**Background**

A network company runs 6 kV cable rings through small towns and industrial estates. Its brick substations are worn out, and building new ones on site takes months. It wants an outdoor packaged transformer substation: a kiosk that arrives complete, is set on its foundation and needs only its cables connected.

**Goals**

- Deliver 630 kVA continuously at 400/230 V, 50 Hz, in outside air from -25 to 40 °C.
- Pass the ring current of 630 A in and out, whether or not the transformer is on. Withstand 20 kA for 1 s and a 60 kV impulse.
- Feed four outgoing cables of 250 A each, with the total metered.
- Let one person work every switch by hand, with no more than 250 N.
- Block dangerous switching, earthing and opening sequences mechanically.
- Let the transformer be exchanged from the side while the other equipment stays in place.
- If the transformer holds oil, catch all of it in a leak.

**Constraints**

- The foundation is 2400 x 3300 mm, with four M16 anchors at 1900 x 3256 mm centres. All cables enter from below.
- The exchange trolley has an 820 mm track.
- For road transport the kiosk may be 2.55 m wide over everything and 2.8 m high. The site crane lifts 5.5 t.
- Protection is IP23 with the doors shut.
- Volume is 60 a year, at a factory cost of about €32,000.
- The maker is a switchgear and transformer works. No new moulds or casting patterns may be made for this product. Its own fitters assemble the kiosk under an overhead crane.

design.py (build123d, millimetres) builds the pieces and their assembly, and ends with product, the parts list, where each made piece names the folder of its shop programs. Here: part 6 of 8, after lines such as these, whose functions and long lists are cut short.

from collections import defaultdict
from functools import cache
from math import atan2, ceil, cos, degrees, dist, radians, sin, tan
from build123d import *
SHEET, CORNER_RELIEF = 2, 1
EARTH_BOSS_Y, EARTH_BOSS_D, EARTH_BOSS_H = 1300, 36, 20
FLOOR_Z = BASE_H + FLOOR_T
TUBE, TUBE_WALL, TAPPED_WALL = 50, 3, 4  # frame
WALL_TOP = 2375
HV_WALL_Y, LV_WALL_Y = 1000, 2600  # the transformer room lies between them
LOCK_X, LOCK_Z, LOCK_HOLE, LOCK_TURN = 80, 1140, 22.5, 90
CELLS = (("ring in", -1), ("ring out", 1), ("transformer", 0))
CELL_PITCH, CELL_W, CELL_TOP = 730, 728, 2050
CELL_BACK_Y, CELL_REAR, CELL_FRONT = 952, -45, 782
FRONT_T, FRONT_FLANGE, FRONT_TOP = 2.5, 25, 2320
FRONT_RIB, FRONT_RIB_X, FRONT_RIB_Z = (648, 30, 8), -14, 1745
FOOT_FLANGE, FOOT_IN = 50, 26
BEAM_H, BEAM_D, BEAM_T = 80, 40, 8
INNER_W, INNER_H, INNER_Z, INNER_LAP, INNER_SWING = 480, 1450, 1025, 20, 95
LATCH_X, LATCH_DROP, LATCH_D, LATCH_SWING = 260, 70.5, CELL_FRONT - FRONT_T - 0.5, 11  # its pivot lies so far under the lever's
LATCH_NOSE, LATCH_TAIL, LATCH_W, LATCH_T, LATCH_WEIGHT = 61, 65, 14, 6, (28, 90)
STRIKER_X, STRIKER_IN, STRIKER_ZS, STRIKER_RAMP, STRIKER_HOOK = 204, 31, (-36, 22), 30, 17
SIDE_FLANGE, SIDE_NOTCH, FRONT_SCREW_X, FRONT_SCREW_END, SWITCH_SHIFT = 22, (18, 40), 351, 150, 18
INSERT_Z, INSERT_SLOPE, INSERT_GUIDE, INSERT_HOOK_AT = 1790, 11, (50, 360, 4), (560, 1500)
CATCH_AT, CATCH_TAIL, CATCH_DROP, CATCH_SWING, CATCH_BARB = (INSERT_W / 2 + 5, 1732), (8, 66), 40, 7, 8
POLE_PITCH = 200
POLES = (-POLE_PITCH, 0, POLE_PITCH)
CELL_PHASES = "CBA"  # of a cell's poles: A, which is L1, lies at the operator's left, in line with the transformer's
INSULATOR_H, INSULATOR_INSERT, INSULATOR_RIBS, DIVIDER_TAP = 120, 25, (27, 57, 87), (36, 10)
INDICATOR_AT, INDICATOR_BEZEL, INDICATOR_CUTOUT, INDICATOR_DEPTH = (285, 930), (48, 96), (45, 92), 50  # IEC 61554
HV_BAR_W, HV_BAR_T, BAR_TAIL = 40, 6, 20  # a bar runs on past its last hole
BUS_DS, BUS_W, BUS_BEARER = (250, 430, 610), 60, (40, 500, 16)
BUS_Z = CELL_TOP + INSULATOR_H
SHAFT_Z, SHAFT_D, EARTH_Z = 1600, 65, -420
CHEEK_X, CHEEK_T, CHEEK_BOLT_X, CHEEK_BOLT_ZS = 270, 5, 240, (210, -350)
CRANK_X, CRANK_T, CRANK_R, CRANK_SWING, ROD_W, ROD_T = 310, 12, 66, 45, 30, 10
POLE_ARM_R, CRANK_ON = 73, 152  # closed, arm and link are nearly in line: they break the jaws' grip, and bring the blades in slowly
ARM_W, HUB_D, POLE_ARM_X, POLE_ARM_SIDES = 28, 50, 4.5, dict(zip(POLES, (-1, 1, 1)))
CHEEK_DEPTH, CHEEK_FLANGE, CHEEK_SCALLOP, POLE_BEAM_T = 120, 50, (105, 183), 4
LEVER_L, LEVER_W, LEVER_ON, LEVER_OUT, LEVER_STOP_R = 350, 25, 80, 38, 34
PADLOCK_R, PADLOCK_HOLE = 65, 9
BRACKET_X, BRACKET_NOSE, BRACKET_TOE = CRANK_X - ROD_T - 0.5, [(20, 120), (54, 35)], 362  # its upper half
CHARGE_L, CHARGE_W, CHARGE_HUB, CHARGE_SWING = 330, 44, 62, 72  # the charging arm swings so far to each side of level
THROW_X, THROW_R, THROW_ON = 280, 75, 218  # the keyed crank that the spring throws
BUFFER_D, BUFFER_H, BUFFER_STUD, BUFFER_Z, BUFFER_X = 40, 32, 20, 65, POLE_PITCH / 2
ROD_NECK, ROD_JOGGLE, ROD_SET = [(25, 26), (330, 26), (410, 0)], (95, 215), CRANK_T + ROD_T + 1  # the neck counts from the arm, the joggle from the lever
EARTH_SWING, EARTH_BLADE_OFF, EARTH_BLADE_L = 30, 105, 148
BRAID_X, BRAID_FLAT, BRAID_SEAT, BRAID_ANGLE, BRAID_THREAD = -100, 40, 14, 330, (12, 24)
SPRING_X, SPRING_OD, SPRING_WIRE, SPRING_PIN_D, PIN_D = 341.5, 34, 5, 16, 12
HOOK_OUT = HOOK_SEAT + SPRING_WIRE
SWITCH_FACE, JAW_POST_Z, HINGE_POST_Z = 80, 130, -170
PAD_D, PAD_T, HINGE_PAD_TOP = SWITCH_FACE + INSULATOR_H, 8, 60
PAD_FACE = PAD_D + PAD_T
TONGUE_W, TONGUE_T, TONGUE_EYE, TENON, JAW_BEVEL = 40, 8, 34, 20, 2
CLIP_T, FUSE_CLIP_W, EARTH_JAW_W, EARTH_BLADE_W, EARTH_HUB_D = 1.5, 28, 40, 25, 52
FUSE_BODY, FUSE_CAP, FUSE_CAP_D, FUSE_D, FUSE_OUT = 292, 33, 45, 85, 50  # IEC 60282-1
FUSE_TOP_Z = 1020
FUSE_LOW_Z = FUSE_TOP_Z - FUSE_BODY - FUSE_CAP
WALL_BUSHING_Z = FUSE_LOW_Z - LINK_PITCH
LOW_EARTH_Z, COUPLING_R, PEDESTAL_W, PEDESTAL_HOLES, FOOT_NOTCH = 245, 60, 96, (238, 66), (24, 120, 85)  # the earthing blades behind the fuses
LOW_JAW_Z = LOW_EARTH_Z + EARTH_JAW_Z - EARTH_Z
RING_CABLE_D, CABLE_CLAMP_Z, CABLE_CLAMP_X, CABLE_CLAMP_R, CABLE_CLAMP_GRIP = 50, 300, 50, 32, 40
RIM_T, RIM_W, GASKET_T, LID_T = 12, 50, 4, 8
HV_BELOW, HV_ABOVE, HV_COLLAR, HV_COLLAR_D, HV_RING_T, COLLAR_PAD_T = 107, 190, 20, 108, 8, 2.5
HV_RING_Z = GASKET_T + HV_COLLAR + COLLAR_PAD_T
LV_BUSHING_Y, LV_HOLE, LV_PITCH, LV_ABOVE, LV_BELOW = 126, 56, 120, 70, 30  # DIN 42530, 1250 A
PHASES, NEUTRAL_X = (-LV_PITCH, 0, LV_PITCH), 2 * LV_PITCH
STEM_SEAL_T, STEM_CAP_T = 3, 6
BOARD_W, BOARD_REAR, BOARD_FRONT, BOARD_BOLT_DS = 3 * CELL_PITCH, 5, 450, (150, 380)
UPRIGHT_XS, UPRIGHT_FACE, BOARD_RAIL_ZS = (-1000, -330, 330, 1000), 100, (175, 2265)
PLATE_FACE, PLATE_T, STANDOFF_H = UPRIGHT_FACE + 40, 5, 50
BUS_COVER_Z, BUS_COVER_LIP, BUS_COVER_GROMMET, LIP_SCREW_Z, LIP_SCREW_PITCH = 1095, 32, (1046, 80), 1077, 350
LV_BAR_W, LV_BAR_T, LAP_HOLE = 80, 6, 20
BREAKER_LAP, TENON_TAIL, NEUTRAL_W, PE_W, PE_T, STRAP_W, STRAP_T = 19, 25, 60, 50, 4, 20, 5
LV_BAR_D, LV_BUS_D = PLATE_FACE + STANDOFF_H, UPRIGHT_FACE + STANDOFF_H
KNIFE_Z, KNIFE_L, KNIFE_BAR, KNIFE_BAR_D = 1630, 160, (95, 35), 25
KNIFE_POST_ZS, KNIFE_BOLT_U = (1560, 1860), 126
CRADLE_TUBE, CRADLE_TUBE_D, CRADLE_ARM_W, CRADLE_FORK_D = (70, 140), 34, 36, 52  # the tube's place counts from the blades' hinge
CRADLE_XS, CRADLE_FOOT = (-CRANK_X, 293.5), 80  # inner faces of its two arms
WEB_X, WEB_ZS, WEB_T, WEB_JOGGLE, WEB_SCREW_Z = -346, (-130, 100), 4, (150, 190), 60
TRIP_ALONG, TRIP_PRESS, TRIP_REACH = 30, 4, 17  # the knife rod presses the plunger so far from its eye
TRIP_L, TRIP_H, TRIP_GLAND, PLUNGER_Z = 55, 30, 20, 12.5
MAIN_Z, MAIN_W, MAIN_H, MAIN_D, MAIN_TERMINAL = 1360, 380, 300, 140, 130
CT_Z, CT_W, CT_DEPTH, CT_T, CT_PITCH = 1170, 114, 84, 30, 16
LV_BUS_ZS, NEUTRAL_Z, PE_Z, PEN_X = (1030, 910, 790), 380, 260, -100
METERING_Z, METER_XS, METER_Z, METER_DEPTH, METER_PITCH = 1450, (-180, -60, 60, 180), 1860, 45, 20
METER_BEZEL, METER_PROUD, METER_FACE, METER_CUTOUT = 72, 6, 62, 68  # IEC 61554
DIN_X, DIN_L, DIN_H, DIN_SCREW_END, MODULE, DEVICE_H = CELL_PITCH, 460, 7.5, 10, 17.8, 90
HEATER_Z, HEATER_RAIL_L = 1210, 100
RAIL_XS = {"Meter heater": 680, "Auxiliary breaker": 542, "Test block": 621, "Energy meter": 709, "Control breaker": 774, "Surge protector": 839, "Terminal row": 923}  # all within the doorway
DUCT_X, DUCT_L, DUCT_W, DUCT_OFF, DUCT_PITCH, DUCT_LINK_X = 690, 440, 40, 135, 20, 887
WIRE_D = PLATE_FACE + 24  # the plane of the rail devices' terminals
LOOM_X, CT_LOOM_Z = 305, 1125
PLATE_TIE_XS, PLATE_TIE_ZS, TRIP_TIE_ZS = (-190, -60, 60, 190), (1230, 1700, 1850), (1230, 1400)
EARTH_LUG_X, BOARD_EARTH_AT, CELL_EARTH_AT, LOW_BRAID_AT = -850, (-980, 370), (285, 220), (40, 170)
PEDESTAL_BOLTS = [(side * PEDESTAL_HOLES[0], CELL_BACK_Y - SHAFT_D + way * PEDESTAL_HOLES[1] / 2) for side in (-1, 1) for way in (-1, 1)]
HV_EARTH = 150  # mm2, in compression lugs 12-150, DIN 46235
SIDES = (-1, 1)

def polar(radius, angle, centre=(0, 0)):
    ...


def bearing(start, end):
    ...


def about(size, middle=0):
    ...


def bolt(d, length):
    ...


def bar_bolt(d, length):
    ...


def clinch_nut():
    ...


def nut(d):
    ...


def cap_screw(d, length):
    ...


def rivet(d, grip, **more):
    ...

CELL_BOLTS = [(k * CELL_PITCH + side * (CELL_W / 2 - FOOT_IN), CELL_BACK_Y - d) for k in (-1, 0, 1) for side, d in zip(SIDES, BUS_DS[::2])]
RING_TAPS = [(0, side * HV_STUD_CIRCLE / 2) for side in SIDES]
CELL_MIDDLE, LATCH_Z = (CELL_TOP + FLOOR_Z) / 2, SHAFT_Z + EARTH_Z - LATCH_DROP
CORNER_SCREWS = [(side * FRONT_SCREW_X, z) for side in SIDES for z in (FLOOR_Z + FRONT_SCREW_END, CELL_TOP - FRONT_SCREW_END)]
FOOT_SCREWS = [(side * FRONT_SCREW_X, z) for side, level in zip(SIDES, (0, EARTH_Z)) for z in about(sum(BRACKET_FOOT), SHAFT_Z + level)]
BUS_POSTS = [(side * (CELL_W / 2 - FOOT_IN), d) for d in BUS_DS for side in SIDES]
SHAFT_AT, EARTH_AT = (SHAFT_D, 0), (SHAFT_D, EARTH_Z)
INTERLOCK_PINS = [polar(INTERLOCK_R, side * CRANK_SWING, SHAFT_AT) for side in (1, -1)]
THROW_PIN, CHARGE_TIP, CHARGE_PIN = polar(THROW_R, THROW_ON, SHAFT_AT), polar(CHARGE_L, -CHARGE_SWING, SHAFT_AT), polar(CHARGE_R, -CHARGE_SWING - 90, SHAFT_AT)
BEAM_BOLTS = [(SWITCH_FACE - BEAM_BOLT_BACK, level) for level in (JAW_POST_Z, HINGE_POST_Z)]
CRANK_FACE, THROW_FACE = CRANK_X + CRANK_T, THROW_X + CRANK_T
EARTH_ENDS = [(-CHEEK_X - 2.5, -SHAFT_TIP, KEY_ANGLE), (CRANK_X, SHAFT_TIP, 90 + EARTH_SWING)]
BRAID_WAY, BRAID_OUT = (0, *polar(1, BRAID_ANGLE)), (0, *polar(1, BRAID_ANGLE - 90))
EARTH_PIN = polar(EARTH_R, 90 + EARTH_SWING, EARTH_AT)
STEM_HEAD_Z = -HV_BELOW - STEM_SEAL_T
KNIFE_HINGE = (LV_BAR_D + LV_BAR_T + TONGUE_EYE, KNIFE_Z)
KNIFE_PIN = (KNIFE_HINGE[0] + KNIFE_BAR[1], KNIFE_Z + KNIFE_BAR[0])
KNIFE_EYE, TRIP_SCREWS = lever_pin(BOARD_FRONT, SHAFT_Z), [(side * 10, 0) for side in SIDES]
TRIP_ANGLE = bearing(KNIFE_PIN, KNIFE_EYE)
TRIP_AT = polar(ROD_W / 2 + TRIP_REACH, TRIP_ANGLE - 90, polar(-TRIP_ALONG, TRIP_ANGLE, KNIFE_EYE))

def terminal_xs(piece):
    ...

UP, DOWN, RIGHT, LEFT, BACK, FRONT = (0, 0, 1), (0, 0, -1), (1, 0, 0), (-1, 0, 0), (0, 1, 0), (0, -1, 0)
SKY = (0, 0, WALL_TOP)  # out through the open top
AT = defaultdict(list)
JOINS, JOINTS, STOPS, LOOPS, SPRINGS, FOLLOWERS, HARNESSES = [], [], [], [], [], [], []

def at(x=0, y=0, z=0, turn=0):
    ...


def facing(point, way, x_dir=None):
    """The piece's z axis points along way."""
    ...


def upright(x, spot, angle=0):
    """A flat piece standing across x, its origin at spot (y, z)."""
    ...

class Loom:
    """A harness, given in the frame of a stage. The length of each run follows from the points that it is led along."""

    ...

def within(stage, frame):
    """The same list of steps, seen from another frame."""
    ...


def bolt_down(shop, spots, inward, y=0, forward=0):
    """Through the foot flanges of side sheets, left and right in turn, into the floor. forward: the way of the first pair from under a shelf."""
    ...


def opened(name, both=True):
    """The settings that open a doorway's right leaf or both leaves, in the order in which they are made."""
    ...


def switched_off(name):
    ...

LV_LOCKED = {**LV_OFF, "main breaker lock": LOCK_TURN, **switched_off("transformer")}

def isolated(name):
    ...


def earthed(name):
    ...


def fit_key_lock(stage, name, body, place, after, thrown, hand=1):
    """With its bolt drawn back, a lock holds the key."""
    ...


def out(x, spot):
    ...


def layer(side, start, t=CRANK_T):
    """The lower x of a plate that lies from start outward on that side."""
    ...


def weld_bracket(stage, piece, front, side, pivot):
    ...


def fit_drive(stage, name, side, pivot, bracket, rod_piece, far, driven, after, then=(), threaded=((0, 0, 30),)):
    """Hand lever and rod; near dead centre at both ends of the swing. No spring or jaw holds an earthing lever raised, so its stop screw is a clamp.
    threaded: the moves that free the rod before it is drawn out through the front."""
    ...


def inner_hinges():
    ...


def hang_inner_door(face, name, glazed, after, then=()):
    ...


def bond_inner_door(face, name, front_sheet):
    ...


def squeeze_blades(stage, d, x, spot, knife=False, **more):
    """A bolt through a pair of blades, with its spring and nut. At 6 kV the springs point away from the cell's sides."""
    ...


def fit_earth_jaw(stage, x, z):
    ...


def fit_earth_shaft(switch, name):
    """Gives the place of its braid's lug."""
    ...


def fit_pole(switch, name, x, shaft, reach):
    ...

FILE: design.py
def fit_switch(cell, name):
    switch, shaft, earth, bar = cell.aside(name + " switch", at(z=SHAFT_Z)), name + " shaft", name + " earth shaft", name + " interlock"
    inside = CHEEK_X - CHEEK_T
    plate = switch.put("Welded cheek", at(CHEEK_X))
    switch.put("Shaft bush", [facing(out(inside, spot), RIGHT) for spot in (SHAFT_AT, EARTH_AT)], LEFT, press=plate)
    beams = switch.put("Insulator beam", [at(0, SWITCH_FACE, z) for z in (JAW_POST_Z, HINGE_POST_Z)], LEFT, weld=plate)
    switch.put("Buffer bridge", [upright(side * BUFFER_X, (SWITCH_FACE, 0)) for side in SIDES], BACK, weld=beams * 2)
    buffers = switch.fasten("Buffer", [(side * BUFFER_X, SWITCH_FACE, way * BUFFER_Z) for side in SIDES for way in SIDES], FRONT)
    rotor = switch.aside(shaft, body=shaft)
    axle = rotor.put("Main shaft", at(0, *SHAFT_AT))
    quadrants = []
    for x in POLES:
        rotor.put("Pole arm", upright(x + layer(POLE_ARM_SIDES[x], POLE_ARM_X), SHAFT_AT, CRANK_ON), RIGHT, 600, weld=axle)
        if x < POLES[-1]:
            quadrants += rotor.put("Stop quadrant", upright(x + BUFFER_X, SHAFT_AT), RIGHT, 600, weld=axle)
    switch.take(rotor, LEFT)
    lug = fit_earth_shaft(switch, earth)
    end = switch.aside(name + " cheek")
    plate = end.put("Drive cheek", at(-CHEEK_X))
    end.put("Shaft bush", [facing(out(-inside, spot), LEFT) for spot in (SHAFT_AT, EARTH_AT)], RIGHT, press=plate)
    switch.take(end, LEFT)
    switch.bolt(10, 20, [out(-CHEEK_X, spot) for spot in BEAM_BOLTS], LEFT, grip=CHEEK_T + POLE_BEAM_T, nut_then=[(45, 0, 0), (0, -100, 0)])

    pin, down = INTERLOCK_PINS[0], bearing(INTERLOCK_PINS[0], EARTH_AT)
    switch.put("Interlock bar", upright(0.25 - THROW_X, pin, down), LEFT, body=bar)
    keyed = switch.aside(name + " drive crank", body=shaft)
    thrown = keyed.put("Drive crank", upright(-THROW_FACE, SHAFT_AT, THROW_ON))
    keyed.fasten("Crank peg", [out(-THROW_FACE, pin)], RIGHT, weld=thrown)
    keyed.fasten("Spring pin", [out(-THROW_X, THROW_PIN)], LEFT, weld=thrown)
    switch.take(keyed, LEFT)
    arm = switch.aside(name + " charging arm", body=name + " charging arm")
    plate = arm.put("Charging arm", upright(layer(-1, CRANK_X, ROD_T), SHAFT_AT, -CHARGE_SWING))
    arm.fasten("Spring anchor", [out(-CRANK_X, CHARGE_TIP)], LEFT, weld=plate)
    arm.put("Arm bush", facing(out(-THROW_FACE - 0.25, SHAFT_AT), LEFT), RIGHT, press=plate)
    switch.take(arm, LEFT)
    switch.fasten("Arm pivot", [out(-THROW_FACE, SHAFT_AT)], LEFT, body=shaft)
    for side, piece, (_, _, angle) in zip(SIDES, ("Blocking finger", "Earth crank"), EARTH_ENDS):
        switch.put(piece, upright(layer(side, CRANK_X), EARTH_AT, angle), (side, 0, 0), body=earth)
        switch.bolt(10, 16, [out(side * CRANK_FACE, EARTH_AT)], (side, 0, 0), body=earth)
    pull = bearing(CHARGE_TIP, THROW_PIN)
    low = out(-SPRING_X, polar(-HOOK_OUT, pull, CHARGE_TIP))
    spring = switch.put("Toggle spring", facing(low, out(0, polar(1, pull)), out(0, polar(1, pull + 90))), LEFT, body=arm.body)[0]
    SPRINGS.append({"copy": spring, "from": [arm.body, switch.point(-SPRING_X, *CHARGE_TIP)], "to": [shaft, switch.point(-SPRING_X, *THROW_PIN)]})
    ends, charged = (0, 2 * CRANK_SWING), dict(list(switched_off(name).items())[:-1])
    switch.joint(shaft, "hinge", "housing", out(0, SHAFT_AT), LEFT, ends, [(end, quadrants[0], buffer) for end, buffer in zip(ends, buffers)], after=charged)
    switch.joint(arm.body, "hinge", "housing", out(-CRANK_X, SHAFT_AT), RIGHT)
    switch.joint(bar, "hinge", shaft, out(3 - THROW_X, pin), LEFT)
    switch.loop([bar, earth], out(3 - THROW_X, EARTH_AT), LEFT, along=out(0, polar(1, down)))

    seats = [(x, SWITCH_FACE, z) for z in (JAW_POST_Z, HINGE_POST_Z) for x in POLES]
    switch.fasten("Post insulator", seats, BACK)
    switch.bolt(10, 20, [(x, d - POLE_BEAM_T, z) for x, d, z in seats], FRONT)
    for phase, x, reach in zip(CELL_PHASES, POLES, ("Rear", "Middle", "Front")):
        fit_pole(switch, f"{name} {phase}", x, shaft, reach)
    cell.take(switch, [(0, 30, 0), (SWITCH_SHIFT, 0, 0), (0, 1000, 0)])
    bolts = cell.bolt(12, 20, [(side * CHEEK_BOLT_X, CHEEK_T, SHAFT_Z + z) for side in SIDES for z in CHEEK_BOLT_ZS], BACK)
    loom = Loom(switch, name + " earthing braid", bolts[-1])
    loom.lug("shaft", lug, BRAID_OUT, BRAID_WAY, mm2=HV_EARTH)
    loom.lug("frame", (-CHEEK_BOLT_X, CHEEK_T, CHEEK_BOLT_ZS[1]), DOWN, BACK, mm2=HV_EARTH)
    loom.run("shaft", lug + Vector(BRAID_OUT) * 120, (BRAID_X, 0, EARTH_Z - 260), (-CHEEK_BOLT_X, 10, EARTH_Z - 260), "frame", bend=70)
    loom.wire("PE", f"{HV_EARTH} mm2 flex green-yellow", 0, "shaft.1", "frame.1")


LOW_SHAFT, COUPLING_PIN = "lower earth shaft", polar(COUPLING_R, EARTH_SWING, (SHAFT_D, LOW_EARTH_Z))


def fit_lower_earth(shop):
    """Earthing blades on the transformer's side of the fuses. They stand on the floor, under the wall bushings."""
    unit = shop.aside("lower earthing switch", at(0, CELL_BACK_Y, LOW_EARTH_Z - EARTH_Z, 180))
    floor = FLOOR_Z + EARTH_Z - LOW_EARTH_Z
    for side, hand in ((1, "driven"), (-1, "far")):
        end, inward = unit.aside(f"{hand} pedestal"), (-side, 0, 0)
        plate = end.put("Earth pedestal", at(side * CHEEK_X, SHAFT_D, floor, 90 - 90 * side))
        end.put("Shaft bush", facing(out(side * (CHEEK_X - CHEEK_T), EARTH_AT), (side, 0, 0)), inward, press=plate)
        unit.take(end, LEFT)
        if side > 0:
            lug = fit_earth_shaft(unit, LOW_SHAFT)
    unit.put("Lower earth crank", upright(CRANK_X, EARTH_AT, EARTH_ENDS[1][2]), RIGHT, body=LOW_SHAFT)
    unit.bolt(10, 16, [out(CRANK_FACE, EARTH_AT)], RIGHT, body=LOW_SHAFT)
    shop.take(unit, UP, WALL_TOP)
    bolts = shop.bolt(8, 16, [(*spot, FLOOR_Z + CHEEK_T) for spot in PEDESTAL_BOLTS], UP)
    loom, (x, d), low = Loom(unit, "lower earthing braid", bolts[-1]), LOW_BRAID_AT, floor + EARTH_BOSS_H
    loom.run(loom.lug("shaft", lug, BRAID_OUT, BRAID_WAY), lug + Vector(BRAID_OUT) * 95, (BRAID_X / 2, -10, low + 10), (x, 0, low + 6), loom.lug("floor", (x, d, low), FRONT, UP), bend=45)
    loom.wire("PE", "35 mm2 flex green-yellow", 0, "shaft.1", "floor.1")  # the fuses and the transformer limit the current here


def wire_indicator(loom, z, beam, side_sheet, dividers):
    """From the three dividers along their beam and the cell's side to the indicator."""
    under, d, wall, (x, height) = z - BEAM_H / 2 - 4, SWITCH_FACE - BEAM_D / 2, CELL_W / 2 - SHEET - 5, INDICATOR_AT
    ends = {pole: loom.end(line, post, "screw", (pole, SWITCH_FACE + DIVIDER_TAP[1], z - DIVIDER_TAP[0]), DOWN) for line, pole, post in zip(reversed(LINES), POLES, dividers)}
    ends[CABLE_CLAMP_X] = loom.lug("PE", (CABLE_CLAMP_X, SWITCH_FACE, z), DOWN, BACK)
    mounts = []
    for u, end in sorted(ends.items()):
        mounts.append(loom.hold((u + 70, d, under), RIGHT, stuck=beam))
        loom.run(end, (u, SWITCH_FACE + 7, under - 22), (u + 35, d, under - 6), mounts[-1], bend=12, dressed=True)
    along = [loom.hold((wall, v, under), BACK, stuck=side_sheet) for v in (170, 290, 410)]
    rising = [loom.hold((wall, 500, v), UP, stuck=side_sheet) for v in range(round(under) + 80, height - 50, 110)]
    last = loom.hold((wall, 580, height), BACK, stuck=side_sheet)
    plug = loom.end("indicator", loom.entry["after"], "ferrule", (x, CELL_FRONT - INDICATOR_DEPTH, height), FRONT, UP, pitch=6)
    climb = [(wall, 500, under), *rising, (wall, 500, height)] if rising else []
    loom.run(*mounts, (wall - 30, d, under - 3), (wall, d, under - 3), *along, *climb, last, (wall, 620, height), (x, 660, height), plug, bend=25, dressed=True, cover="sleeve")
    for k, (line, colour) in enumerate((*LINES.items(), ("PE", "green-yellow")), 1):
        loom.wire(line if line == "PE" else f"{line} sensed", f"1 mm2 {colour}", 0, f"{line}.1", f"indicator.{k}")


def fit_cell(shop, name, x):
    cell, fused = shop.aside(name + " cell", at(x, CELL_BACK_Y, turn=180)), x == 0
    first = cell.put("Cell side", at(CELL_W / 2, 0, CELL_MIDDLE))
    levels = (FUSE_TOP_Z, FUSE_LOW_Z) if fused else (FUSE_TOP_Z,)
    beams = cell.put("Cell beam", [at(z=SHAFT_Z + z) for z in CHEEK_BOLT_ZS] + [at(0, SWITCH_FACE, z) for z in (levels if fused else (*levels, CABLE_CLAMP_Z))], LEFT, weld=first)
    second = cell.put("Cell side", at(-CELL_W / 2, 0, CELL_MIDDLE) * Rot(Y=180), LEFT, weld=beams)
    for sheet, side in zip(second + first, SIDES):
        slope, (width, length, _) = at(0, CELL_FRONT, INSERT_Z) * Rot(X=INSERT_SLOPE), INSERT_GUIDE
        if fused:
            cell.put("Bus bearer", at(side * (CELL_W / 2 - FOOT_IN), BUS_DS[1], CELL_TOP - SHEET), DOWN, weld=[sheet])
        cell.put("Insert guide", slope * at(side * ((CELL_W - width) / 2 - SHEET), -FRONT_FLANGE - length / 2), (-side, 0, 0), weld=[sheet])
        nuts = [(u, CELL_FRONT - FRONT_T - SHEET, z) for u, z in CORNER_SCREWS + FOOT_SCREWS if u * side > 0]
        cell.fasten(clinch_nut(), nuts, FRONT, 10, [(-side * 100, 0, 0), (0, 100, 0)], press=[sheet])
    seats = [(pole, SWITCH_FACE, z) for z in levels for pole in POLES]
    cell.bolt(8, 12, [(CABLE_CLAMP_X, SWITCH_FACE, levels[-1])], BACK)
    if fused:
        cell.fasten("Post insulator", seats[:len(POLES)], BACK)
    dividers = cell.fasten("Divider insulator", seats[-len(POLES):], BACK)
    cell.bolt(10, 25, [(pole, d - BEAM_T, z) for pole, d, z in seats], FRONT)
    fit_switch(cell, name)
    if fused:
        eye = polar(COUPLING_R, EARTH_SWING, (SHAFT_D, SHAFT_Z + EARTH_Z))
        cell.put("Coupling rod", upright(CRANK_FACE + 0.5, eye, 270), DOWN, SHAFT_Z, body="coupling rod")
        cell.fasten("Pivot screw", [out(CRANK_FACE, eye)], RIGHT, 23, [(0, 0, -100), (0, -70, 0), (-23, 0, 0), (0, -120, 0)], body=name + " earth shaft")
        cell.joint("coupling rod", "hinge", name + " earth shaft", out(CRANK_FACE + 4, eye), LEFT)
        cell.loop(["coupling rod", LOW_SHAFT], out(CRANK_FACE + 4, COUPLING_PIN), LEFT)
        cell.fasten("Post insulator", [(*spot, CELL_TOP) for spot in BUS_POSTS], UP)
        for side in SIDES:
            cell.bolt(10, 35, [(*spot, CELL_TOP - SHEET - BUS_BEARER[2]) for spot in BUS_POSTS if spot[0] * side > 0], DOWN, then=[(-side * 60, 0, 0), SKY])
    else:
        cell.bolt(10, 25, [(pole, PAD_FACE, z) for pole, _, z in seats], BACK)
        cell.fasten("Cable cleat", [(0, SWITCH_FACE, CABLE_CLAMP_Z)], BACK)
        cell.bolt(8, 50, [(CABLE_CLAMP_X, SWITCH_FACE + CABLE_CLAMP_GRIP, CABLE_CLAMP_Z)], BACK)
    panel = cell.aside(name + " front")
    face = at(0, CELL_FRONT, turn=180)
    sheet = panel.put("Cell front", face * at(z=FLOOR_Z))
    panel.put("Hinge pin", [face * at(*spot) for spot in inner_hinges()], BACK, weld=sheet)
    panel.put("Front rib", at(FRONT_RIB_X, CELL_FRONT - FRONT_T - FRONT_RIB[1] / 2, FRONT_RIB_Z), FRONT, weld=sheet)
    pivots = [(CELL_FRONT + LEVER_OUT, SHAFT_Z + z) for z in (0, EARTH_Z)]
    stops = [weld_bracket(panel, piece, sheet, side, pivot) for piece, side, pivot in zip(("Lever bracket", "Earth lever bracket"), SIDES, pivots)]
    cell.take(panel, BACK)
    for length, spots, lift in ((12, CORNER_SCREWS, 0), (20, FOOT_SCREWS, ROD_T)):
        cell.bolt(6, length, [(u, CELL_FRONT + lift, z) for u, z in spots], BACK)
    door, latch, seat = name + " door", name + " door latch", (LATCH_X, LATCH_D, LATCH_Z)
    lamps = cell.fasten("Voltage indicator", [(INDICATOR_AT[0], CELL_FRONT, INDICATOR_AT[1])], BACK, snap=sheet)
    wire_indicator(Loom(cell, name + " indicator", lamps[0]), levels[-1], beams[len(levels) + 1], first[0], dividers)
    catch, rest = name + " plate catch", (CATCH_AT[0], LATCH_D, CATCH_AT[1])
    screened = {**earthed(name), catch: CATCH_SWING}
    hang_inner_door(within(cell, face), door, True, screened)
    pawl = cell.put("Plate catch", facing(rest, FRONT), [(0, 0, CATCH_BARB + 2), (0, -8, 0), (16, 0, 0), (0, 0, -150), (-130, -60, 0), SKY], body=catch)
    cell.joint(catch, "hinge", "housing", rest, BACK, (0, CATCH_SWING), [(end, *pawl, *first) for end in (0, CATCH_SWING)], holds_by="load", after=switched_off(name))
    bond_inner_door(within(cell, face), name, sheet[0])
    rocker = cell.put("Door latch", facing(seat, FRONT), [(0, -2.5, 0), out(0, polar(-80, STRIKER_RAMP)), (-100, 0, 0), SKY], body=latch)
    cell.fasten(rivet(6, FRONT_T + LATCH_T + 1), [(u, CELL_FRONT, z) for u, _, z in (seat, rest)], BACK)
    (under, dip), (step_from, step_to) = ROD_NECK[0], ROD_JOGGLE
    fit_drive(cell, name + " main", -1, pivots[0], stops[0], "Main rod", (CHARGE_PIN[0], SHAFT_Z + CHARGE_PIN[1]), name + " charging arm", opened("HV", x < 0),
              then=[(0, 0, 130), (23, 0, 0), (0, -100, 0)], threaded=[(0, under, -dip), (0, 75, 0), (0, 0, 70), (-ROD_SET, step_to - step_from, 0)])
    fit_drive(cell, name + " earth", 1, pivots[1], stops[1], "Earth rod", (EARTH_PIN[0], SHAFT_Z + EARTH_PIN[1]), name + " earth shaft", isolated(name),
              then=[(0, 0, -130), (-23, 0, 0), (0, -100, 0)])
    striker, lever = (f"{piece}-{len(AT[piece])}" for piece in ("Door striker", "Earth lever"))
    cell.joint(latch, "hinge", "housing", seat, FRONT, (0, LATCH_SWING), [(LATCH_SWING, *rocker, lever)], after={**screened, door + " lock": LOCK_TURN, door: INNER_SWING})
    FOLLOWERS.append({"joint": latch, "between": [*rocker, striker, lever], "toward": 1})
    if fused:
        fit_key_lock(cell, "earth lever lock", "housing", facing(out(BRACKET_X, polar(PADLOCK_R, -LEVER_ON, pivots[1])), RIGHT, DOWN), earthed(name), False)
        fit_key_lock(cell, "earth lever release", "housing", facing(out(BRACKET_X, polar(PADLOCK_R, LEVER_ON, pivots[1])), RIGHT, UP), LV_LOCKED, True, -1)
    shop.take(cell, UP, WALL_TOP)
    if fused:
        inside, d = within(shop, cell.frame), PAD_FACE
        inside.fasten("Pivot screw", [out(CRANK_FACE, COUPLING_PIN)], RIGHT, 23, [(0, 400, 0), (-80, 0, 0), SKY], body=LOW_SHAFT)
        for phase, pole in zip(CELL_PHASES, POLES):
            strap = inside.aside(f"fuse link {phase}")
            strap.put("Fuse link bar", facing((pole, PAD_D, FUSE_LOW_Z), BACK, DOWN))
            fit_earth_jaw(strap, pole, LOW_JAW_Z)
            inside.take(strap, [(0, 350, 0), (POLE_PITCH / (-2 if pole > 0 else 2), 0, 0), SKY])
        inside.fasten(nut(12), [(pole, d, WALL_BUSHING_Z) for pole in POLES], BACK, 460, [SKY])
        clips = inside.put("Fuse clip", [at(pole, d, z) for pole in POLES for z in levels], [(0, 460, 0), SKY])
        inside.fasten(bolt(10, 25), [(pole, d + CLIP_T, z) for pole, _, z in seats], BACK, 480, [SKY])
        inside.put("HV fuse", [at(pole, d + FUSE_OUT, sum(levels) / 2) for pole in POLES], [(0, 440, 0), SKY], snap=clips)


def built_bushing(stage, place, stem_piece):
    """Porcelain, stem, seals and cap nuts, built aside; the lower cap is brazed tight on its thread."""
    unit = stage.aside(f"HV bushing {len(AT['HV bushing']) + 1}", place)
    unit.put("HV stem cap", facing((0, 0, STEM_HEAD_Z), DOWN), DOWN, solder=unit.put(stem_piece, at()))
    unit.put("HV stem seal", at(z=STEM_HEAD_Z), UP, 420)
    unit.put("HV bushing", at(), UP, 420)
    unit.put("HV stem seal", at(z=HV_ABOVE))
    unit.put("HV stem cap", at(z=HV_ABOVE + STEM_SEAL_T))
    return unit

def fit_hv_cells(shop):
    wall = HV_WALL_Y - SHEET
    fit_lower_earth(shop)
    shop.fasten("HV gasket", [(x, wall, WALL_BUSHING_Z) for x in POLES], FRONT)
    for x in POLES:
        shop.take(built_bushing(shop, facing((x, wall - GASKET_T, WALL_BUSHING_Z), FRONT), "Wall stem"), FRONT, 200)
    shop.fasten("Collar pad", [(x, wall - GASKET_T - HV_COLLAR, WALL_BUSHING_Z) for x in POLES], FRONT, 300)
    shop.fasten("Bushing ring", [(x, wall - HV_RING_Z, WALL_BUSHING_Z) for x in POLES], FRONT, 300)
    shop.bolt(8, 40, [(x + u, HV_WALL_Y, WALL_BUSHING_Z + v) for x in POLES for u, v in RING_TAPS], BACK, then=[(0, 200, 0), SKY])
    shop.put(nut(12), [facing((x, CELL_BACK_Y - PAD_D, WALL_BUSHING_Z), BACK) for x in POLES], FRONT)
    for name, k in CELLS:
        fit_cell(shop, name, k * CELL_PITCH)
    last = bolt_down(shop, CELL_BOLTS, 60)
    for number, (name, k) in enumerate(CELLS, 1):
        loom = Loom(shop.aside(name, at(k * CELL_PITCH, CELL_BACK_Y, turn=180)), name + " cell earth", last)
        sheet, x, d = f"Cell side-{2 * number - 1}", CELL_W / 2 - SHEET - 12, 18
        loom.lug("switch", (CHEEK_BOLT_X, CHEEK_T, SHAFT_Z + CHEEK_BOLT_ZS[1]), DOWN, BACK, mm2=HV_EARTH)
        loom.lug("floor", (*CELL_EARTH_AT, FLOOR_Z + EARTH_BOSS_H), FRONT, UP, mm2=HV_EARTH)
        holds = [loom.hold((x, d, z), DOWN, stuck=sheet) for z in (860, 620, 380)]
        loom.run("switch", (CHEEK_BOLT_X, d, 1080), (x, d, 940), *holds, (x, d, 320), (CELL_EARTH_AT[0], d, FLOOR_Z + EARTH_BOSS_H + 12), "floor", bend=70, dressed=True)
        loom.wire("PE", f"{HV_EARTH} mm2 green-yellow", 0, "switch.1", "floor.1")  # 133 A/mm2 at 20 kA, for a second
    for pole, d in zip(POLES, BUS_DS):
        shop.put("Outer busbar" if pole else "Middle busbar", at(0, CELL_BACK_Y - d, BUS_Z, 180 * (pole > 0)), UP, 300)
    shop.bolt(10, 25, [(x, CELL_BACK_Y - d, BUS_Z + HV_BAR_T) for x, d in BUS_POSTS], UP)
    shop.bolt(12, 35, [(k * CELL_PITCH - pole, CELL_BACK_Y - d, BUS_Z + HV_BAR_T) for pole, d in zip(POLES, BUS_DS) for k in (-1, 0, 1)], UP, grip=HV_BAR_T + PAD_T, nut_then=[(0, -60, 0), SKY], kind=bar_bolt)


LINES = {"L1": "brown", "L2": "black", "L3": "grey"}
LACED = {"dressed": True, "cover": "ties"}
ON_PLATE = PLATE_FACE + 7
TRIP_PLACE = upright(WEB_X + WEB_T / 2, TRIP_AT, TRIP_ANGLE)


def rail_z(piece):
    return HEATER_Z if piece == "Meter heater" else METERING_Z


def rail_end(loom, name, piece, side, pins, y=WIRE_D):
    """Ferrules in those terminals of a rail device, below it (side -1) or above."""
    spots = {pin: (RAIL_XS[piece] + terminal_xs(piece)[pin - 1], y, rail_z(piece) + side * DEVICE_H / 2) for pin in pins}
    return loom.end(name, piece + "-1", "ferrule", sum(map(Vector, spots.values()), Vector()) / len(spots), (0, 0, side), RIGHT, spots)


def into_duct(loom, side, name, piece, pins, node=None):
    """Wires from terminals of a rail device into the duct below it (side -1) or above. Gives the breakout that they join."""
    x, z = RAIL_XS[piece], METERING_Z + side * DUCT_OFF
    node = node or loom.hold((x - 40, ON_PLATE + 5, z), LEFT)
    loom.run(rail_end(loom, name, piece, side, pins), (x, WIRE_D - 8, z), node, dressed=True)
    return node


def wire_auxiliary_tap(loom):
    """Ahead of the main breaker, so that the lamps stay lit when it is off. Short-circuit-proof: short, heat-resistant, sleeved, and laid apart from all other wiring."""
    face, d, z, x = LV_BAR_D + LV_BAR_T, LV_BAR_D + 45, KNIFE_POST_ZS[0] - 20, RAIL_XS["Auxiliary breaker"]
    nodes = [loom.hold((u + 90, d, z), RIGHT) for u in PHASES[1:]]
    for line, u, node in zip(LINES, PHASES, nodes[:1] + nodes):
        loom.run(loom.lug(line, (u, face, KNIFE_POST_ZS[0]), RIGHT, BACK), (u + 30, face + 4, KNIFE_POST_ZS[0]), (u + 65, d, z), node, dressed=True, cover="sleeve")
    first, mount = (loom.hold((u, ON_PLATE + 2, z + 10), RIGHT, stuck="Metering plate-1") for u in (LOOM_X + 105, x - 70))
    loom.run(*nodes, (LOOM_X - 10, d, z), (LOOM_X + 65, ON_PLATE + 2, z + 10), first, mount, bend=35, dressed=True, cover="sleeve")
    loom.run(mount, (x, WIRE_D, z + 10), rail_end(loom, "Q1", "Auxiliary breaker", 1, (1, 2, 3)), bend=30, dressed=True, cover="sleeve")
    for k, (line, colour) in enumerate(LINES.items(), 1):
        loom.wire(line, f"6 mm2 silicone {colour}", 1, f"{line}.1", f"Q1.{k}")


def wire_auxiliaries(loom):
    """Up the last upright from the neutral and earth bars, through the ducts, and on to the trip coil, the current transformers and the trip switch."""
    x, d, low, riser = UPRIGHT_XS[-1] + TUBE / 2 + 8, UPRIGHT_FACE - 20, METERING_Z - DUCT_OFF, []
    for name, z in (("PE", PE_Z), ("N", NEUTRAL_Z)):
        face = UPRIGHT_FACE + PE_T if name == "PE" else LV_BUS_D + LV_BAR_T
        riser.append(loom.hold((x - 3, d, z + 85), UP, stuck="Board upright-4"))
        loom.run(loom.lug(name, (UPRIGHT_XS[-1], face, z), RIGHT, BACK), (x + 25, face + 3, z), (x + 15, d + 10, z + 45), riser[-1], dressed=True)
    riser += [loom.hold((x, d, z - 60), UP, tie="Board upright-4") for z in reversed(LV_BUS_ZS)]
    branches = (("X2", "Terminal row", (1, 3)), ("F1", "Surge protector", (1, 2, 3, 4)), ("Q2", "Control breaker", (1, 2, 3)), ("X1", "Test block", range(1, 12)))
    first, *_, last = nodes = [into_duct(loom, -1, *branch) for branch in branches]
    into_duct(loom, -1, "Q1", "Auxiliary breaker", (1, 2, 3), last)
    link, upper = loom.hold((DUCT_LINK_X - 35, ON_PLATE + 5, low), LEFT), into_duct(loom, 1, "F1 in", "Surge protector", (1, 2, 3))
    into_duct(loom, 1, "Q2 in", "Control breaker", (1, 2, 3), upper)
    loom.run(link, (DUCT_LINK_X, WIRE_D, low), (DUCT_LINK_X, WIRE_D, METERING_Z + DUCT_OFF), upper, dressed=True)
    fork = loom.hold((RAIL_XS["Meter heater"] - 35, ON_PLATE + 5, low), LEFT)
    loom.run(first, link, *nodes[1:-1], fork, last, **{"in": "Wiring duct-1"})
    loom.run(*riser, *[(*BUS_COVER_GROMMET, z) for z in about(70, BUS_COVER_Z)], loom.hold((x, d, low - 100), UP, tie="Board upright-4"), (x, d, low - 70), (x, ON_PLATE + 5, low), first, bend=35, **LACED)

    leave, turn = (loom.hold((LOOM_X + x, ON_PLATE, low), LEFT, stuck="Metering plate-1") for x in (120, 50))
    drop = loom.hold((LOOM_X, ON_PLATE, PLATE_TIE_ZS[0]), DOWN, tie="Incoming plate-1")
    ties = [loom.hold((x, ON_PLATE, CT_LOOM_Z), LEFT, tie="Incoming plate-1") for x in PLATE_TIE_XS]
    loom.run(last, leave, turn, (LOOM_X, ON_PLATE, low), drop, (LOOM_X, ON_PLATE, CT_LOOM_Z), *ties[::-1], bend=30, **LACED)
    loom.run(rail_end(loom, "E1", "Meter heater", 1, (1, 2)), (RAIL_XS["Meter heater"], WIRE_D - 8, low), fork, dressed=True)
    trip = loom.end("trip", "Main breaker-1", "ferrule", (MAIN_W / 2, WIRE_D, MAIN_Z), RIGHT, UP, pitch=8)
    loom.run(turn, (LOOM_X + 10, ON_PLATE + 5, low + 15), (LOOM_X - 50, ON_PLATE + 5, MAIN_Z), trip, dressed=True)
    for k, (x, tie) in enumerate(zip(PHASES, ties[1:]), 1):
        loom.run(tie, (x, WIRE_D, CT_LOOM_Z), loom.end(f"T{k}", f"Current transformer-{k}", "ferrule", (x, WIRE_D, CT_Z), DOWN, RIGHT, pitch=CT_PITCH), dressed=True)
    gland, way, level = (TRIP_PLACE * at(0, -TRIP_L - TRIP_GLAND, TRIP_H / 2)).position, Vector(0, *polar(1, TRIP_ANGLE - 90)), SHAFT_Z + WEB_ZS[0] + 15
    rising = [loom.hold((-LOOM_X, ON_PLATE, z), UP, tie="Incoming plate-1") for z in TRIP_TIE_ZS]
    mount = loom.hold((WEB_X + 7, 250, level), BACK, stuck="Board web-1", after="@incoming front")
    loom.run(ties[0], (-LOOM_X, ON_PLATE, CT_LOOM_Z), *rising, (-LOOM_X, ON_PLATE + 5, level), (WEB_X + 7, 210, level), mount, gland + way * 55,
             loom.end("S1", "Trip switch-1", "screw", gland, way, after="@incoming front"), bend=30, dressed=True, cover="sleeve")

    for k, ((line, colour), load) in enumerate(zip(LINES.items(), ("X2.1", "E1.1", "S1.1")), 1):
        loom.wire(f"{line} aux", f"2.5 mm2 {colour}", 1, f"Q1.{k}", f"F1 in.{k}", f"Q2 in.{k}")
        loom.wire(f"{line} control", f"1.5 mm2 {colour}", 0.3, f"X1.{6 + k}", f"Q2.{k}", load)
        for pin in (1, 2):
            loom.wire(f"T{k} S{pin}", f"2.5 mm2 {colour}", 5, f"T{k}.{pin}", f"X1.{2 * k - 2 + pin}")
    loom.wire("N", "6 mm2 blue", 1, "N.1", "F1.2")
    loom.wire("PE", "6 mm2 green-yellow", 0, "PE.1", "F1.4")
    loom.wire("PE", "2.5 mm2 green-yellow", 0, "F1.3", "X1.11")  # bridged to the three S2 terminals
    loom.wire("N", "1.5 mm2 blue", 0.5, "X2.3", "F1.1", "X1.10", "E1.2", "trip.2")
    loom.wire("trip", "1.5 mm2 red", 0.3, "S1.2", "trip.1")


def wire_instruments(loom):
    """From the test block and the energy meter over the knife switch to the instruments in the front."""
    last = into_duct(loom, 1, "X1", "Test block", range(1, 11))
    into_duct(loom, 1, "P1", "Energy meter", range(1, 11), last)
    behind, d, top = BOARD_FRONT - FRONT_T - 7, BOARD_FRONT - METER_DEPTH + 8, METER_Z + 120
    mounts = [loom.hold((x + 50, behind - min(k, 2.5), top), LEFT, stuck="Incoming front-1") for k, x in enumerate(METER_XS)]
    ties = [loom.hold((LOOM_X, ON_PLATE, z), UP, tie="Incoming plate-1") for z in PLATE_TIE_ZS[1:]]
    loom.run(last, (LOOM_X, ON_PLATE, METERING_Z + DUCT_OFF), *ties, (LOOM_X + 5, ON_PLATE, top - 70), (LOOM_X + 5, behind - 25, top), *mounts[::-1], bend=35, **LACED)
    for name, meter, x, mount in zip(("A1", "A2", "A3", "V"), ("Ammeter-1", "Ammeter-2", "Ammeter-3", "Voltmeter-1"), METER_XS, mounts):
        loom.run(mount, (x, d, top - 15), loom.end(name, meter, "ferrule", (x, d, METER_Z + METER_CUTOUT / 2), UP, RIGHT, pitch=METER_PITCH), dressed=True)
    for k, (line, colour) in enumerate(LINES.items(), 1):
        loom.wire(f"{line} control", f"1.5 mm2 {colour}", 0.1, f"P1.{6 + k}", f"X1.{6 + k}", *[f"V.{k}"] * (k < 3))
        for net, *pins in (("S1", f"X1.{2 * k - 1}", f"P1.{2 * k - 1}"), ("loop", f"P1.{2 * k}", f"A{k}.1"), ("S2", f"A{k}.2", f"X1.{2 * k}")):
            loom.wire(f"T{k} {net}", f"2.5 mm2 {colour}", 5, *pins)
    loom.wire("N", "1.5 mm2 blue", 0.1, "X1.10", "P1.10")


def fit_trip_switch(switch):
    case, plunger = switch.put("Trip switch", at()), switch.put("Trip switch plunger", at(), body="trip switch")
    switch.together()
    switch.fasten(cap_screw(4, 35), [(x, y, TRIP_H) for x, y in TRIP_SCREWS], UP)
    switch.joint("trip switch", "slide", "housing", (0, 10, PLUNGER_Z), BACK, (0, TRIP_PRESS), [(TRIP_PRESS, *plunger, *case)])
    FOLLOWERS.append({"joint": "trip switch", "between": [*plunger, "Knife rod-1", *case], "toward": 1})


def fit_knife_blades(board):
    knife = board.aside("knife blades", body="knife blades")
    bar, spot = knife.put("Knife cross bar", facing(out(0, KNIFE_PIN), RIGHT)), (KNIFE_HINGE[0], KNIFE_Z + KNIFE_BOLT_U)
    for x in PHASES:  # one blade of each pair keeps the bar in place; the other floats, so that the springs can squeeze it
        knife.put("Knife blade", upright(x - TONGUE_T / 2 - LV_BAR_T, KNIFE_HINGE), RIGHT, 300, glue=bar)
        knife.fasten("Knife spacer", [out(x - TONGUE_T / 2, spot)], RIGHT)
        knife.put("Knife blade", upright(x + TONGUE_T / 2, KNIFE_HINGE), RIGHT, 300)
    for x in reversed(PHASES):
        squeeze_blades(knife, 8, x, spot, True)
    board.take(knife, BACK)
    for x in reversed(PHASES):
        squeeze_blades(board, 10, x, KNIFE_HINGE, True, body=knife.body)
    cradle, radial = board.aside("knife cradle", body="knife cradle"), bearing(KNIFE_HINGE, KNIFE_PIN)
    tube = cradle.put("Cradle tube", upright(CRADLE_XS[0] - CRANK_T, KNIFE_HINGE) * at(*CRADLE_TUBE))
    for side, x in zip(SIDES, CRADLE_XS):
        cradle.put("Cradle fork", upright(side * LV_PITCH / 2, KNIFE_HINGE), (side, 0, 0), 300, weld=tube)
        cradle.put("Cradle arm", upright(layer(side, abs(x)), KNIFE_HINGE), (side, 0, 0), weld=tube)
    board.take(cradle, [out(0, polar(45, radial)), (0, 300, 0)])
    for side, x in zip(SIDES, CRADLE_XS):
        screw = board.fasten("Pivot screw", [out(x, KNIFE_HINGE)], (-side, 0, 0), 25, body=cradle.body)
    board.joint(knife.body, "hinge", "housing", out(0, KNIFE_HINGE), LEFT)
    board.joint(cradle.body, "hinge", "housing", out(CRADLE_XS[0], KNIFE_HINGE), LEFT)
    board.loop([cradle.body, knife.body], out(LV_PITCH / 2, KNIFE_PIN), LEFT, along=out(0, polar(1, radial)))
    return screw[0]
